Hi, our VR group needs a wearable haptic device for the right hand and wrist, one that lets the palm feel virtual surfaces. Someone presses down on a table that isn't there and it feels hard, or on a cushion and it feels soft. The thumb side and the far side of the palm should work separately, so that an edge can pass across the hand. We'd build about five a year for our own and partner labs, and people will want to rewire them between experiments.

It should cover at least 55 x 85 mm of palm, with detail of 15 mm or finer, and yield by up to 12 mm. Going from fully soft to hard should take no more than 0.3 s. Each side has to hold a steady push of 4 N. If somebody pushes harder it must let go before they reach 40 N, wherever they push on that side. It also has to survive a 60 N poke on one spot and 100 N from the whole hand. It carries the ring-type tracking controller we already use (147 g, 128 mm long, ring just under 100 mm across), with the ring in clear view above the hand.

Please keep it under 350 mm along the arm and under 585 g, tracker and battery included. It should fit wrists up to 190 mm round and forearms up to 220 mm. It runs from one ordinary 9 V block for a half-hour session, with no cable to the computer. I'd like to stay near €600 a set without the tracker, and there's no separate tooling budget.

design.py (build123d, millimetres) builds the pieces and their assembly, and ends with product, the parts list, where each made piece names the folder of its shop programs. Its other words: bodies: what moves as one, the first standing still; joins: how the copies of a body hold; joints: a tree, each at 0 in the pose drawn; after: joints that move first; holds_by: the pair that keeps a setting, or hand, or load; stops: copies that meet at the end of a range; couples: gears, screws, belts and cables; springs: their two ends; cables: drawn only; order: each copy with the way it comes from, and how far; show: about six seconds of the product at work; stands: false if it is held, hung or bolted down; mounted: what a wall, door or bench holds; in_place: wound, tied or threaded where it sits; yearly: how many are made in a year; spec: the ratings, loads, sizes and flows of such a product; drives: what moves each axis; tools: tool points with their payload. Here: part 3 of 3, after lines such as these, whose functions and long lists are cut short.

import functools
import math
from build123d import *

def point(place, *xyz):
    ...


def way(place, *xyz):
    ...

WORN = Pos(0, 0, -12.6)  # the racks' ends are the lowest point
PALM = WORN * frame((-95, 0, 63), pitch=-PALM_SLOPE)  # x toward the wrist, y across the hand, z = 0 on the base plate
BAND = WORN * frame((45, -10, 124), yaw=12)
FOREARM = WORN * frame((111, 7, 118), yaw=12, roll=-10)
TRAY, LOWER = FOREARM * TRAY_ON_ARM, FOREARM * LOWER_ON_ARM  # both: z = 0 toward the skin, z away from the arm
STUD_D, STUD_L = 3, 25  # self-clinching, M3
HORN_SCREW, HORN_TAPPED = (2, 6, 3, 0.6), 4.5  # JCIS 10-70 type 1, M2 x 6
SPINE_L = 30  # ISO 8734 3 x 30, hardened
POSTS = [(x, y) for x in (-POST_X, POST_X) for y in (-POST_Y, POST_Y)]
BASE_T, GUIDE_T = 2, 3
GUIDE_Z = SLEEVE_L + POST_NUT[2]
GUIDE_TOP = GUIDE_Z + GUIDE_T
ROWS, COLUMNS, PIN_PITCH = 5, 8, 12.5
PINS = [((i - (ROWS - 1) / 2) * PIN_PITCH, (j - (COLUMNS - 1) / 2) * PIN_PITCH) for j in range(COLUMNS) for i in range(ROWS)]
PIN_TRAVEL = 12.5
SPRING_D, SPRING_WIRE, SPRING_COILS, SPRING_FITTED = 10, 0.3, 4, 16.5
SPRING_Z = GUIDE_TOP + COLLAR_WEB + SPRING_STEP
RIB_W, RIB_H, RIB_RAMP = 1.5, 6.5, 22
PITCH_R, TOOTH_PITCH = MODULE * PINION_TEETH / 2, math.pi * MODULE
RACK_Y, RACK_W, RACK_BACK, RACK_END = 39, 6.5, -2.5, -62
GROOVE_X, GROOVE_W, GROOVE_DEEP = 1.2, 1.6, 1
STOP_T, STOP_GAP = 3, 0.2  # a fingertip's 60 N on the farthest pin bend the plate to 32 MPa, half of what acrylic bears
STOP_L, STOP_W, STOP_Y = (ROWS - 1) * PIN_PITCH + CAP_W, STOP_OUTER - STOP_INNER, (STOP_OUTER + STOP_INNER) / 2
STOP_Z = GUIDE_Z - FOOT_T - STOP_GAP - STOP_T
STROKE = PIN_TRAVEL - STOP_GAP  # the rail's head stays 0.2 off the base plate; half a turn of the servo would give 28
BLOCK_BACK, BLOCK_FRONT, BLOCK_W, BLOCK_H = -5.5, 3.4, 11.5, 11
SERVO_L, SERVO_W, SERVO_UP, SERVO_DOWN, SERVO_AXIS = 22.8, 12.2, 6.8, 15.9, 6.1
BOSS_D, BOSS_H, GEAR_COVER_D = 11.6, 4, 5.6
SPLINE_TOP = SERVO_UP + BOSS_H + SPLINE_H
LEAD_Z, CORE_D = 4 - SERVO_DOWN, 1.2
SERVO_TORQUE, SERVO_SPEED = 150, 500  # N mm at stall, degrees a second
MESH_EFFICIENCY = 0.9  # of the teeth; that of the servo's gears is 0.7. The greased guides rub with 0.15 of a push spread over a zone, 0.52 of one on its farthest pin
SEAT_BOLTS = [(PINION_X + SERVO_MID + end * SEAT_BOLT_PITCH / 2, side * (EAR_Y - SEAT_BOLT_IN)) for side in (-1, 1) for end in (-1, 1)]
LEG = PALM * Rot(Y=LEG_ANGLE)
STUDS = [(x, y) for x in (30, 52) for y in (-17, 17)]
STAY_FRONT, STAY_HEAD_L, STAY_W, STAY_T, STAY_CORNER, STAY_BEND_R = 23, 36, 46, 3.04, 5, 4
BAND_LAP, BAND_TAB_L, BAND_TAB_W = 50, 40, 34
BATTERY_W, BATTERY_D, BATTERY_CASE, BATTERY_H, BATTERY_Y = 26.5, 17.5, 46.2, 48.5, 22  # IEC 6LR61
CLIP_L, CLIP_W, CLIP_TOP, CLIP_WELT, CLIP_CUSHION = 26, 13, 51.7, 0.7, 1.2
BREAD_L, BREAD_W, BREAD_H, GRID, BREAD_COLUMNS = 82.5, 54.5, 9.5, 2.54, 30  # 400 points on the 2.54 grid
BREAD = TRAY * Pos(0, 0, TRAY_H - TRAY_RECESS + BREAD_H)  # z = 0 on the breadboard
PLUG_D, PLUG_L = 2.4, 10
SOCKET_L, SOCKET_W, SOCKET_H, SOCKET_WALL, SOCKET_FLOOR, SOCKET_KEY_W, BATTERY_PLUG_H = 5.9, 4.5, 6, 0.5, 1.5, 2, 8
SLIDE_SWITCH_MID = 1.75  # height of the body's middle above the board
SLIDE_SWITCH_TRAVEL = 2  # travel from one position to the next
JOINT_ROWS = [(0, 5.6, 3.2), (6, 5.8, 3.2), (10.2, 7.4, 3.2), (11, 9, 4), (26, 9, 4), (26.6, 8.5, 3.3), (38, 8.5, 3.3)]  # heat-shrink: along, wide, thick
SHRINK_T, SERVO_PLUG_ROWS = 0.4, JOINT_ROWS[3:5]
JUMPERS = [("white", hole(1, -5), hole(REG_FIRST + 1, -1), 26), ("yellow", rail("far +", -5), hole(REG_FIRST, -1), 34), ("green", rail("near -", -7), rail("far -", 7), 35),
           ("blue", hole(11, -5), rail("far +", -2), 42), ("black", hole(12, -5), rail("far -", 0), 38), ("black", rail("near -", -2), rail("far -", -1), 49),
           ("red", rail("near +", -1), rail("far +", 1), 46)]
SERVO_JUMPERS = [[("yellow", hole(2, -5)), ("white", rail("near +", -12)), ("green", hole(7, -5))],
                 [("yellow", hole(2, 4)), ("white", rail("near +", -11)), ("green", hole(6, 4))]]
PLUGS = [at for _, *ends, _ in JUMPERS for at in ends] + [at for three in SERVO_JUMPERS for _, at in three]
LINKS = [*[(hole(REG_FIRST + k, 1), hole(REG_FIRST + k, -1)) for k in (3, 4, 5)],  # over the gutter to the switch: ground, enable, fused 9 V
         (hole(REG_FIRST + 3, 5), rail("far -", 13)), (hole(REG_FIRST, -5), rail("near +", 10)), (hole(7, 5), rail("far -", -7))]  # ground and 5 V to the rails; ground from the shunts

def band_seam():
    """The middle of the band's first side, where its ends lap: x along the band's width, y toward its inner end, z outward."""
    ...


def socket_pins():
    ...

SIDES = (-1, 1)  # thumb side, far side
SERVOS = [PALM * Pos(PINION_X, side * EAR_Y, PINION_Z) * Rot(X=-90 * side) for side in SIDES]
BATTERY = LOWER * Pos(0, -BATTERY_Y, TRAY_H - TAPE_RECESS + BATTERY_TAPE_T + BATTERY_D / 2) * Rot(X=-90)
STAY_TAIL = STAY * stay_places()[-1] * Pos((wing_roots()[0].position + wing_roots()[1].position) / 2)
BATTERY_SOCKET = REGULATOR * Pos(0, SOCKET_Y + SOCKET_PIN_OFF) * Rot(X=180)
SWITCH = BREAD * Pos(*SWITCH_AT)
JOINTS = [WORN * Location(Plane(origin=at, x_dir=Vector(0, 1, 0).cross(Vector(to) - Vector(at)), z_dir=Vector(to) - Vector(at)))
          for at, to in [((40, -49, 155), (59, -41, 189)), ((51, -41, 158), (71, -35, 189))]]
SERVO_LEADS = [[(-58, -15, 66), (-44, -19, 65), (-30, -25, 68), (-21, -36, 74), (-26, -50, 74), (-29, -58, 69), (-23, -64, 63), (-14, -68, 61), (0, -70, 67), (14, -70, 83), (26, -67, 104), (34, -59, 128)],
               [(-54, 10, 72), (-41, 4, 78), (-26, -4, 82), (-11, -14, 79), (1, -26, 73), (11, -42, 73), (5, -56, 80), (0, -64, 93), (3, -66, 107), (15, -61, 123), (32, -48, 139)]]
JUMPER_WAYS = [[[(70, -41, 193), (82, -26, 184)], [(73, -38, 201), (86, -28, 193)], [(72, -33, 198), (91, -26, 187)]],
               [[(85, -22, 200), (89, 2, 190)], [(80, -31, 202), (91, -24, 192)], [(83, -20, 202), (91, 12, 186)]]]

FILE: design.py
BATTERY_WAY = [(117, -34, 96), (118, -37, 105), (115, -38, 119), (111, -38, 132)]  # inside the yellow sleeve
BATTERY_ARCHES = [[(113, -36, 146), (117, -31, 159), (129, -21, 171), (143, -9, 168)], [(110, -36, 146), (114, -32, 158), (126, -26, 165), (141, -19, 168)]]

# Then, on the breadboard, in a slack loop round the regulator's end to their plug
BATTERY_LOOPS = [[(34, -21, 3.5), (41.5, -11, 3), (42.5, -2, 9), (37, 4, 14)], [(33, -26, 4.5), (43, -13, 2.5), (44, -1, 9), (36, 6.5, 15)]]
WIRE_D, BATTERY_WIRE_D, BATTERY_SLEEVE_D = 1.3, 1.4, 3.4
COLOURS = {"white": "#e6e4ea", "yellow": "#d9b53a", "green": "#1f9474", "blue": "#2a6cc0", "black": "#161616", "red": "#b3202a", "brown": "#3c2018", "orange": "#d9772a"}


def worn(spots):
    return [point(WORN, *at) for at in spots]


def headings(spots, first=None, last=None):
    ways = [(Vector(b) - Vector(a)).normalized() for a, b in zip(spots, spots[1:])]
    return [first or ways[0], *((a + b).normalized() for a, b in zip(ways, ways[1:])), last or ways[-1]]


def wire(colour, across, spots, first=None, last=None):
    return {"d": across, "finish": f"{COLOURS[colour]} plastic",
            "through": [["frame", list(Vector(at)), list(heading)] for at, heading in zip(spots, headings(spots, first, last))]}


def servo_lead(servo, loops, joint):
    """Three cores side by side: ground, supply, signal."""
    spots = [point(servo, SERVO_AXIS - 1, 0, LEAD_Z), point(servo, SERVO_AXIS + 6, 0, LEAD_Z), *worn(loops), point(joint, 0, 0, -3), point(joint, 0, 0, SERVO_PLUG_ROWS[0][0])]
    first, last = way(servo, 1, 0, 0), way(joint, 0, 0, 1)
    beside, sides = UP, []
    for heading in headings(spots, first, last):
        beside = (beside - heading * beside.dot(heading)).normalized()
        sides.append(beside)
    flat = way(joint, 1, 0, 0)
    hand = math.copysign(1, flat.dot(sides[-3]))  # ground always arrives at the plug's -x way, signal at its +x way
    sides[-2:] = [flat * hand] * 2
    return [wire(colour, CORE_D, [at + side * hand * k * CORE_D for at, side in zip(spots, sides)], first, last) for k, colour in ((-1, "brown"), (0, "red"), (1, "orange"))]


def jumper(colour, start, end, high):
    """Half an ellipse from plug to plug."""
    turns = [math.pi * k / 4 for k in range(5)]
    arch = [point(BREAD, *[a + (b - a) * (1 - math.cos(turn)) / 2 for a, b in zip(start, end)], PLUG_L + (high - PLUG_L) * math.sin(turn)) for turn in turns]
    return wire(colour, WIRE_D, arch, BREAD_UP, -BREAD_UP)


def servo_jumpers(joint, ends, ways):
    return [wire(colour, WIRE_D, [point(joint, k * GRID, 0, JOINT_ROWS[-1][0] - 2), point(joint, k * GRID, 0, JOINT_ROWS[-1][0] + 1), *worn(over), point(BREAD, *end, PLUG_L)], way(joint, 0, 0, 1), -BREAD_UP)
            for k, (colour, end), over in zip((1, 0, -1), ends, ways)]


def battery_lead(colour, side, arch, loop, end):
    beside = Vector(side * BATTERY_WIRE_D / 2, 0, 0)
    start = point(BATTERY, 0, CLIP_W / 2, (BATTERY_H + CLIP_TOP) / 2) + beside
    return wire(colour, BATTERY_WIRE_D, [start, *(at + beside for at in worn(BATTERY_WAY)), *worn(arch), *(point(BREAD, *at) for at in loop), point(BATTERY_SOCKET, *end, BATTERY_PLUG_H)],
                way(BATTERY, 0, 1, 1).normalized(), -SOCKET_OUT)


# ================================================================ The product
UP, ACROSS, INTO_PALM = way(PALM, 0, 0, 1), way(PALM, 0, 1, 0), way(LEG, 0, 0, 1)
BREAD_UP, LOWER_OUT, SOCKET_OUT = way(BREAD, 0, 0, 1), way(LOWER, 0, 0, 1), way(BATTERY_SOCKET, 0, 0, 1)
ZONES = ("thumb", "far")
RACK_STALL = MESH_EFFICIENCY * SERVO_TORQUE / PITCH_R
# When the hand drives a rack back, the losses of gears, teeth and guides all add to what the motor holds: a servo left under power would give way only at 38 N
# on its rack. So the MCU board lets it go at 0.3 A. That is 16 N on the rack and 0.13 N m on its output gear, which stalls at 0.15; the hand then pushes
# with 19 N if spread over the zone, 34 N on its farthest pin. The carriers are built for a fingertip's hardest push on that pin all the same.
PALM_PUSH, FINGER_PUSH, HAND_PUSH = 4, 60, 100  # N: on one stop plate in steady use; on one pin; on the whole field with all the hand's force
TAIL_PUSH = 100  # N: of the wrist on the stay's tail, when the hand's push falls on the front row
RAILS_BY_ZONE = ("Rail-1", "Far rail-1")
PIN_NUMBERS = range(1, len(PINS) + 1)
zone_of = lambda k: int(PINS[k - 1][1] > 0)
BRACE, TRACKER_UNIT, SERVO = "thumb brace of padded mesh with hook-and-loop tabs", "VR tracking controller, ring type, with radio", "hobby servo micro 9 g, plastic gears, 0.15 N m"
SLIDE_SWITCH = "slide switch SPDT, 8.5 x 3.7, 2 mm travel, lever 4"
ORANGE, WHITE, TRACKER_GREY, BLACK = "#e04a14 plastic", "#e4e1e0 plastic", "#b9b7b6 plastic", "#151515 plastic"


def copies(name, count, first=1):
    return [f"{name}-{k}" for k in range(first, first + count)]


def made(name, material, finish, **more):
    return {name: {"folder": name.lower().replace(" ", "_"), "material": material, "finish": finish, **more}}


def bought(name, unit, material, finish, grams, **more):
    return {name: {"bought": unit, "material": material, "finish": finish, "grams": grams, **more}}


def put(names, heading, travel):
    return {"put": names, "from": list(heading), "travel": travel}


def pose(thumb, far, pressed):
    """Both racks at their depths, and the pins that the hand presses down on the stop plates."""
    depths = (thumb, far)
    return {**{f"{zone} rack": -depth for zone, depth in zip(ZONES, depths)},
            **{f"pin {k}": -round(depths[zone_of(k)] * pressed(*PINS[k - 1]), 1) for k in PIN_NUMBERS}}


cupped = lambda x, y: max(0, 1 - (x / 45) ** 2 - (y / 65) ** 2)
BRACE_PIECES = {**bought("Brace", BRACE, "fabric", "#4b4845 fabric", 30), **bought("Brace piping", BRACE, "fabric", "#5d5955 fabric", 0.5),
                **bought("Brace cuff", BRACE, "fabric", "#3b3a3c fabric", 1), **bought("Brace splint", BRACE, "fabric", "#55514d fabric", 4),
                **bought("Brace tab", BRACE, "fabric", "#6a6664 fabric", 2), **bought("Brace thumb strap", BRACE, "fabric", "#6a6664 fabric", 2.5),
                **bought("Brace pocket", BRACE, "fabric", "#403d3a fabric", 0.5), **bought("Brace hem", BRACE, "fabric", "#6a6664 fabric", 0.2),
                **bought("Brace palm strap", BRACE, "fabric", "#b4b1c0 fabric", 2), **bought("Brace binding", BRACE, "fabric", "#5d5955 fabric", 0.1)}
TRACKER_PIECES = {**bought("Tracker grip", TRACKER_UNIT, "PC-ABS", TRACKER_GREY, 50), **bought("Tracker ring", TRACKER_UNIT, "PC-ABS", TRACKER_GREY, 34),
                  **bought("Tracker door", TRACKER_UNIT, "PC-ABS", TRACKER_GREY, 8), **bought("Tracker trigger", TRACKER_UNIT, "PC-ABS", TRACKER_GREY, 3),
                  **bought("Tracker side key", TRACKER_UNIT, "PC-ABS", TRACKER_GREY, 2), **bought("Tracker cell", TRACKER_UNIT, "steel", "nickel", 23),
                  **bought("Tracker face", TRACKER_UNIT, "PC-ABS", "#4c4a52 plastic", 7), **bought("Tracker board", TRACKER_UNIT, "FR4", "#123a24 plastic", 13),
                  **bought("Tracker stick", TRACKER_UNIT, "PC-ABS", BLACK, 5), **bought("Tracker button", TRACKER_UNIT, "PC-ABS", BLACK, 0.8),
                  **bought("Tracker menu key", TRACKER_UNIT, "PC-ABS", "#6d6b73 plastic", 0.4)}

# Supply rails and what hangs on them:
#   9 V, 0.3 A at the rated push, 1.3 A with both servos stalled: battery, snap clip, red and black lead, keyed plug, socket on the regulator board, resettable fuse, diode
#     against a reversed clip. Nothing unfused reaches the breadboard, and the plug stays in.
#   The slide switch is on-off and stop: by three links it ties the converter's enable pin to the fused 9 V (0.2 mA) or to ground, which cuts the 5 V and both drives.
#   5 V, 1.5 A: regulator board; a link to the near rail and the yellow jumper to the far one share the current; ground link; red, black and green bridges between the rails.
#     A half-used block (7.6 V, 3 ohm) lets this rail sag to 3.9 V under two stalled servos: they then push a fifth less, and the MCU's 3.3 V holds.
#   Each servo (driver and potentiometer inside, 0.7 A at stall): three-core lead, plug, white jumper to 5 V, yellow to a pulse output of the MCU board,
#     green to its own 0.1 ohm shunt on that board, from which a link and the black jumper lead to ground.
#   MCU board (3.3 V from its own regulator, radio to the computer): blue jumper to 5 V, black to ground, the long white one to the divider that warns of a flat battery.
#     It keeps the servos within the racks' stroke and reads each one's current: 0.23 A when it lifts its rated 5 N, 0.7 A stalled, 0.55 A stalled on the half-used block.
#     Over 0.3 A for 20 ms, or for 0.2 s while the rack is told to rise, it stops that servo's pulses. The servo goes limp, and its stop plate sinks under the hand.
#   Its USB socket faces the tracker: it is plugged only with the forearm unit off the arm, and never feeds the servos. A TVS array under it guards both data lines and its 5 V.
#   The tracker runs from its own AA cell and has no cable.
product = {
    "name": "Wearable haptic wrist device",
    "yearly": 5,
    "pieces": {
        **made("Base plate", "acrylic", "#d9d3cf plastic"), **made("Guide plate", "acrylic", "clear"), **made("Collar plate", "resin", "clear"), **made("Stop plate", "acrylic", "clear"),
        **made("Pin", "resin", "clear"), **made("Pin foot", "resin", "clear"), **made("Pin spring", "stainless steel 304", "stainless steel"),
        **made("Post sleeve", "acetal (POM)", BLACK),
        **made("Rack", "PLA", ORANGE), **made("Rail", "PLA", ORANGE), **made("Far rail", "PLA", ORANGE), **made("Pinion", "PLA", ORANGE), **made("Palm bracket", "PLA", ORANGE),
        **made("Rack guide", "PLA", WHITE), **made("Servo seat", "PETG", "clear"), **made("Riser", "PLA", WHITE), **made("Tray", "PLA", WHITE), **made("Lower plate", "PLA", WHITE),
        **made("Palm stay", "aluminium 5052-H32", "aluminium"), **made("Palm pad", "foam", "#4b4845 foam"), **made("Arm pad", "foam", "#d8d6d8 foam"),
        **made("Battery tape", "foam", "#d2cfc8 foam"),
        **made("Wide band", "fabric", "#474442 fabric"), **made("Band tab", "fabric", "#6a6664 fabric"), **made("Riser tie", "fabric", "#55545a fabric"),
        **made("Tracker strap", "fabric", "#55545a fabric"),
        **made("Front strap", "fabric", "#cbc6d4 fabric"), **made("Rear strap", "fabric", "#cbc6d4 fabric"), **made("Strap anchor", "fabric", "#cbc6d4 fabric"),
        **made("MCU board", "FR4", BLACK), **made("Regulator board", "FR4", BLACK),
        "Post bolt": {"bought": "ISO7045 M5x40"}, "Post nut": {"bought": "ISO4032 M5"}, "Post washer": {"bought": "ISO7089 M5"}, "Wave washer": {"bought": "DIN137 M5"},
        "Bracket screw": {"bought": "ISO7045 M3x30"}, "Bracket washer": {"bought": "ISO7089 M3"}, "Bracket nut": {"bought": "ISO10511 M3"}, "Stud": {"bought": "STUD M3x25"},
        "Seat screw": {"bought": "ISO7045 M2x8"}, "Seat washer": {"bought": "ISO7089 M2"}, "Seat nut": {"bought": "ISO10511 M2"},
        "Ear screw": {"bought": "TAPPING 2x8"}, "Guide rod": {"bought": "ISO2338 3x24"},
        **bought("Rack spine", "hardened dowel pin 3 m6 x 30, steel, ISO 8734", "hardened steel, 60 HRC", "ground steel", 1.66),
        **bought("Horn screw", "precision machine screw M2 x 6, small pan head, JCIS 10-70 type 1", "steel", "blackened steel", 0.15,
                 threads=[{"male": True, "d": HORN_SCREW[0], "pitch": 0.4, "from": [0, 0, 0], "to": [0, 0, -HORN_SCREW[1]]}]),
        **bought("Servo case", SERVO, "PC", "#1746c4 plastic", 8.3),
        **bought("Servo output", SERVO, "acetal (POM)", WHITE, 0.3,
                 threads=[{"male": False, "d": HORN_SCREW[0], "pitch": 0.4, "from": [0, 0, SPLINE_TOP], "to": [0, 0, SPLINE_TOP - HORN_TAPPED]}]),
        **bought("Servo horn", "double-arm horn for a 21-tooth micro servo spline, trimmed", "PA6", WHITE, 0.2),
        **BRACE_PIECES, **TRACKER_PIECES,
        **bought("Battery", "9 V block battery, alkaline, IEC 6LR61, 0.55 Ah", "steel", "#c9c9ce paint", 46),
        **bought("Battery clip", "snap connector for a 9 V block, T type, with two leads", "PVC", BLACK, 2.4),
        **bought("Battery plug", "keyed two-way crimp plug, JST PHR-2, 2 mm pitch, 2 A", "PA6", BLACK, 0.12),
        **bought("Battery socket", "keyed two-way shrouded header, JST B2B-PH-K, 2 mm pitch, 2 A", "PA6", BLACK, 0.12),
        **bought("Slide switch body", SLIDE_SWITCH, "zinc steel", "zinc steel", 0.24), **bought("Slide switch lever", SLIDE_SWITCH, "acetal (POM)", BLACK, 0.04),
        **bought("Wire link", "preformed breadboard link, 0.3 inch, solid AWG 22", "copper", "#e6e4ea plastic", 0.06),
        **bought("Breadboard", "solderless breadboard, 400 points, self-adhesive", "ABS", WHITE, 38),
        **bought("MCU header", "pin header 1x15, 2.54 mm pitch, straight", "PBT-GF30", BLACK, 0.9),
        **bought("Regulator header", "right-angle pin strip, 6 ways on 2.54 mm, 3 A", "PBT-GF30", BLACK, 0.4),
        **bought("Jumper plug", "moulded pin end of a breadboard jumper wire", "PVC", BLACK, 0.15),
        **bought("Servo plug", "three-way servo connector, 2.54 mm pitch, 3 A", "PBT-GF30", BLACK, 0.9),
        **bought("Joint sleeve", "heat-shrink tubing 8 mm, 2:1", "TPE", "#cdb257 plastic", 0.4),
    },
    "bodies": {
        "frame": [],
        **{f"{zone} carrier": [f"Rack-{k}", f"Rack spine-{k}", RAILS_BY_ZONE[k - 1], f"Stop plate-{k}", *copies("Guide rod", 2, 2 * k - 1)] for k, zone in enumerate(ZONES, 1)},
        **{f"{zone} wheel": [f"{name}-{k}" for name in ("Pinion", "Servo output", "Servo horn", "Horn screw")] for k, zone in enumerate(ZONES, 1)},
        **{f"plunger {k}": [f"Pin-{k}", f"Pin foot-{k}"] for k in PIN_NUMBERS},
        "switch lever": ["Slide switch lever-1"],
    },
    "joins": [
        *[[f"Pin foot-{k}", f"Pin-{k}", "snap"] for k in PIN_NUMBERS],
        *[[f"{name}-{k}", bar, "glue"] for k, bar in enumerate(RAILS_BY_ZONE, 1) for name in ("Rack", "Stop plate")],
        *[[name, held, "glue"] for k, bar in enumerate(RAILS_BY_ZONE, 1) for name in copies("Guide rod", 2, 2 * k - 1) for held in (f"Stop plate-{k}", bar)],
        *[[f"Rack spine-{k}", f"{name}-{k}", "glue"] for k in (1, 2) for name in ("Rack", "Stop plate")],
        *[[f"Pinion-{k}", f"Servo horn-{k}", "glue"] for k in (1, 2)],  # only fills the play round the horn's arms
        *[[name, "Base plate-1", "glue"] for name in copies("Rack guide", 2)], ["Collar plate-1", "Guide plate-1", "glue"],
        *[[name, "Palm stay-1", "press"] for name in copies("Stud", len(STUDS))],
        ["Palm pad-1", "Palm stay-1", "glue"], ["Arm pad-1", "Tray-1", "glue"], ["Arm pad-2", "Lower plate-1", "glue"], ["Breadboard-1", "Tray-1", "glue"],  # self-adhesive
        ["Riser tie-1", "Brace-1", "sew"], ["Riser tie-1", "Riser-1", "tie"], ["Wide band-1", "Brace-1", "sew"],
        *[["Tracker strap-1", held, "tie"] for held in ("Tracker grip-1", "Riser-1")],  # pulled tight and closed on itself by hook and loop
        ["Wide band-1", "Tracker strap-1", "tie"],
        ["Band tab-1", "Wide band-1", "sew"],  # sewn under the tail, hooked into the pile of the turn below: it opens to free the tracker and its cell
        *[[strap, plate, "tie"] for strap in ("Front strap-1", "Rear strap-1") for plate in ("Tray-1", "Lower plate-1")],  # they slide in the tunnels and close by hook and loop; the arm keeps the plates apart
        *[[name, "Lower plate-1", "glue"] for name in ["Battery tape-1", *copies("Strap anchor", 2)]],  # self-adhesive
        ["Battery-1", "Battery tape-1", "glue"],  # removable mounting tape: a flat battery is peeled off by hand
        ["Battery clip-1", "Battery-1", "press"],  # two sprung press studs, pulled off by hand
        *[[name, "MCU board-1", "solder"] for name in copies("MCU header", 2)], *[[name, "Regulator board-1", "solder"] for name in ("Regulator header-1", "Battery socket-1")],
        *[[name, "Breadboard-1", "press"] for name in copies("MCU header", 2) + ["Regulator header-1"] + copies("Jumper plug", len(PLUGS))],  # spring contacts, pulled out by hand
        *[[name, "Breadboard-1", "press"] for name in copies("Wire link", len(LINKS))], ["Battery plug-1", "Battery socket-1", "press"],  # likewise
        ["Slide switch body-1", "Breadboard-1", "glue"],  # its pins stand in the spring contacts, and the glue takes the finger's push
        *[[f"Joint sleeve-{k}", f"Servo plug-{k}", "press"] for k in (1, 2)],  # shrunk on by heat
    ],
    "joints": [
        *[{"name": f"{zone} rack", "type": "slide", "on": "frame", "moves": f"{zone} carrier", "at": list(point(PALM, GROOVE_X, side * RACK_Y, -BLOCK_H / 2)), "axis": list(UP),
           "range": [-STROKE, STOP_GAP]} for zone, side in zip(ZONES, SIDES)],
        *[{"name": f"{zone} pinion", "type": "hinge", "on": "frame", "moves": f"{zone} wheel", "at": list(point(servo, 0, 0, SERVO_UP + BOSS_H)), "axis": list(ACROSS)} for zone, servo in zip(ZONES, SERVOS)],
        *[{"name": f"pin {k}", "type": "slide", "on": "frame", "moves": f"plunger {k}", "at": list(point(PALM, *PINS[k - 1], GUIDE_Z + GUIDE_T / 2)), "axis": list(UP),
           "range": [-PIN_TRAVEL, 0], "after": {f"{ZONES[zone_of(k)]} rack": -STROKE}} for k in PIN_NUMBERS],
        {"name": "power", "type": "slide", "on": "frame", "moves": "switch lever", "at": list(point(SWITCH, 0, 0, SLIDE_SWITCH_MID)), "axis": list(way(SWITCH, 1, 0, 0)), "range": [-SLIDE_SWITCH_TRAVEL, 0],
         "holds_by": ["Slide switch body-1", "Slide switch lever-1"]},
    ],
    "stops": [*[{"joint": f"pin {k}", "at": 0, "between": [f"Pin foot-{k}", "Guide plate-1"]} for k in PIN_NUMBERS],
              *[{"joint": f"pin {k}", "at": -PIN_TRAVEL, "between": [f"Pin-{k}", "Collar plate-1"]} for k in PIN_NUMBERS]],
    "couples": [{"follows": f"{zone} pinion", "drive": f"{zone} rack", "ratio": math.degrees(1 / PITCH_R), "between": [f"Pinion-{k}", f"Rack-{k}"]} for k, zone in enumerate(ZONES, 1)],
    "springs": [{"copy": f"Pin spring-{k}", "from": ["frame", list(point(PALM, *PINS[k - 1], SPRING_Z))],
                 "to": [f"plunger {k}", list(point(PALM, *PINS[k - 1], SPRING_Z + SPRING_FITTED))]} for k in PIN_NUMBERS],
    "drives": [{"joint": f"{zone} rack", "by": [f"Servo case-{k}", f"Servo output-{k}"], "rated": round(RACK_STALL / 3, 1), "peak": math.floor(RACK_STALL),
                "speed": round(math.radians(SERVO_SPEED) * PITCH_R), "brake": False} for k, zone in enumerate(ZONES, 1)],
    "tools": [{"on": f"Stop plate-{k}", "at": list(point(PALM, 0, side * STOP_Y, STOP_Z + STOP_T)), "payload_kg": PALM_PUSH / 10} for k, side in enumerate(SIDES, 1)],
    "cables": [
        *[core for servo, loops, joint in zip(SERVOS, SERVO_LEADS, JOINTS) for core in servo_lead(servo, loops, joint)],
        *[one for joint, ends, ways in zip(JOINTS, SERVO_JUMPERS, JUMPER_WAYS) for one in servo_jumpers(joint, ends, ways)],
        *[jumper(*one) for one in JUMPERS],
        *[battery_lead(*one) for one in zip(("red", "black"), (1, -1), BATTERY_ARCHES, BATTERY_LOOPS, socket_pins())],
        wire("yellow", BATTERY_SLEEVE_D, worn(BATTERY_WAY)),
    ],
    "order": [
        {"put": [f"{name}-1" for name in BRACE_PIECES]},
        {"group": "stay", "steps": [{"put": ["Palm stay-1"]}, put(copies("Stud", len(STUDS)), INTO_PALM, STUD_L + 2), put(["Palm pad-1"], INTO_PALM, 10)]},
        {"put": ["@stay"], "path": [list(INTO_PALM * STUD_L), list(way(LEG, -40, 0, 0)), [-90, 0, 0]]},
        put(["Palm bracket-1"], -INTO_PALM, 30),
        put(copies("Bracket nut", len(STUDS)), -INTO_PALM, 25),
        {"group": "pin field", "steps": [
            {"put": ["Guide plate-1"]}, put(["Collar plate-1"], UP, 10), put(copies("Pin spring", len(PINS)), UP, 20), put(copies("Pin", len(PINS)), UP, 30), put(copies("Pin foot", len(PINS)), -UP, 15),
            put(copies("Post bolt", len(POSTS)), UP, 45), put(copies("Post nut", len(POSTS)), -UP, 45)]},
        put(["@pin field"], way(PALM, -1, 0, 0), 60),
        put(copies("Bracket washer", 2), UP, 10),
        put(copies("Bracket screw", 2), UP, 30),
        put(copies("Bracket nut", 2, len(STUDS) + 1), -UP, 15),
        *[{"group": f"{zone} servo", "steps": [
            {"put": [f"Servo seat-{k}"]}, put([f"{name}-{k}" for name in ("Servo case", "Servo output")], -UP, 20),
            put(copies("Ear screw", 2, 2 * k - 1), ACROSS * side, 20), *[put([f"{name}-{k}"], ACROSS * side, 12) for name in ("Servo horn", "Pinion", "Horn screw")]]} for k, zone, side in zip((1, 2), ZONES, SIDES)],
        *[{"group": f"{zone} stop", "steps": [{"put": [bar]}, put(copies("Guide rod", 2, 2 * k - 1), UP, 10), put([f"Stop plate-{k}"], UP, 30)]} for k, zone, bar in zip((1, 2), ZONES, RAILS_BY_ZONE)],
        {"group": "drives", "steps": [
            {"put": ["Base plate-1"]}, put(copies("Rack guide", 2), -UP, 15), put(copies("Rack", 2), -UP, 40), put(copies("Rack spine", 2), UP, SPINE_L),
            *[{"put": [f"@{zone} servo"], "path": [list(way(PALM, 4, 0, 0)), list(-UP * 25)]} for zone in ZONES],
            put(copies("Seat washer", len(SEAT_BOLTS)), -UP, 20), put(copies("Seat screw", len(SEAT_BOLTS)), -UP, 25), put(copies("Seat nut", len(SEAT_BOLTS)), UP, 10),
            *[put([f"@{zone} stop"], UP, 10) for zone in ZONES]]},
        put(copies("Post sleeve", len(POSTS)), -UP, 40),
        put(["@drives"], -UP, 45),
        put(copies("Post washer", len(POSTS)), -UP, 20),
        put(copies("Wave washer", len(POSTS)), -UP, 20),
        put(copies("Post nut", len(POSTS), len(POSTS) + 1), -UP, 20),
        put(["Riser-1"], (0, 0, 1), 20),
        {"put": ["Riser tie-1"], "in_place": "threaded"},
        put([f"{name}-1" for name in TRACKER_PIECES] + ["Tracker button-2"], (0, 0, 1), 40),
        {"put": ["Tracker strap-1"], "in_place": "threaded"},
        {"put": ["Wide band-1"], "in_place": "wound"},
        put(["Band tab-1"], way(BAND, *-band_seam().y_dir), BAND_LAP),
        {"group": "MCU", "steps": [{"put": ["MCU board-1"]}, put(copies("MCU header", 2), -BREAD_UP, 10)]},
        {"group": "regulator", "steps": [{"put": ["Regulator board-1"]}, put(["Regulator header-1"], -SOCKET_OUT, 10), put(["Battery socket-1"], SOCKET_OUT, 10)]},
        {"group": "lower", "steps": [{"put": ["Lower plate-1"]}, put(["Arm pad-2", *copies("Strap anchor", 2)], -LOWER_OUT, 10), put(["Battery tape-1"], LOWER_OUT, 10), put(["Battery-1"], LOWER_OUT, 20),
                                     put(["Battery clip-1"], way(BATTERY, 0, 0, 1), 10)]},
        {"group": "forearm", "steps": [
            {"put": ["Tray-1"]}, put(["Arm pad-1"], -BREAD_UP, 10), put(["Breadboard-1"], BREAD_UP, 15),
            put(copies("Wire link", len(LINKS)), BREAD_UP, 15), put(["Slide switch body-1", "Slide switch lever-1"], BREAD_UP, 15), put(["@MCU"], BREAD_UP, 15),
            *[put([f"Jumper plug-{k}" for k, (x, y) in enumerate(PLUGS, 1) if math.floor((x + y) / GRID + 0.25) % 2 == odd], BREAD_UP, 15) for odd in (0, 1)],
            put(["@regulator"], BREAD_UP, 15), put(["@lower"], LOWER_OUT, 30), {"put": ["Front strap-1", "Rear strap-1"], "in_place": "threaded"}]},
        put(["@forearm"], way(FOREARM, 1, 0, 0), 60),
        put(copies("Servo plug", 2), (0, -1, 0), 20),
        {"put": copies("Joint sleeve", 2), "in_place": "threaded"},  # slid along the lead over the plug, then shrunk
        put(["Battery plug-1"], SOCKET_OUT, 8),
    ],
    "show": [
        {"move": pose(STROKE, STROKE, lambda x, y: 0), "seconds": 0.8},  # the stop plates drop: the surface turns soft
        {"move": pose(STROKE, STROKE, cupped), "seconds": 0.8},  # the hand sinks into it
        {"move": pose(STROKE, STROKE, lambda x, y: 1), "seconds": 0.6},
        {"move": pose(2, STROKE, lambda x, y: 1), "seconds": 0.9},  # an edge rises under the thumb side
        {"move": pose(STROKE, 2, lambda x, y: 1), "seconds": 1.2},  # and passes to the far side
        {"move": pose(6, 6, lambda x, y: 1), "seconds": 0.8},
        {"move": pose(0, 0, lambda x, y: 1), "seconds": 0.9},  # a hard surface again
    ],
    "stands": False,
    "mounted": ["Brace-1", "Arm pad-1", "Arm pad-2"],
    "spec": {
        "grams": 585,
        "volts": 9,
        "work": [{"drive": f"{zone} pinion", "by": "motor", "out": f"{zone} rack", "travel": STROKE, "newtons": PALM_PUSH, "rated": SERVO_TORQUE / 3} for zone in ZONES],
        # Once its servo has let go, a stop plate sinks, and the caps bring the push down on the collars
        "loads": [{"on": "Collar plate-1", "newtons": HAND_PUSH, "way": list(-UP), "at": list(point(PALM, 0, 0, GUIDE_TOP + RIB_H))},
                  {"on": "Guide plate-1", "newtons": HAND_PUSH, "way": list(-UP), "at": list(point(PALM, 0, 0, GUIDE_TOP))},
                  {"on": "Palm stay-1", "newtons": TAIL_PUSH, "way": list(way(STAY_TAIL, 0, 0, -1)), "at": list(point(STAY_TAIL, 0, 0, STAY_T))},
                  *[{"on": f"Stop plate-{k}", "newtons": FINGER_PUSH, "way": list(-UP), "at": list(point(PALM, PINS[0][0], side * PIN_PITCH / 2, STOP_Z + STOP_T))} for k, side in enumerate(SIDES, 1)]],
    },
}
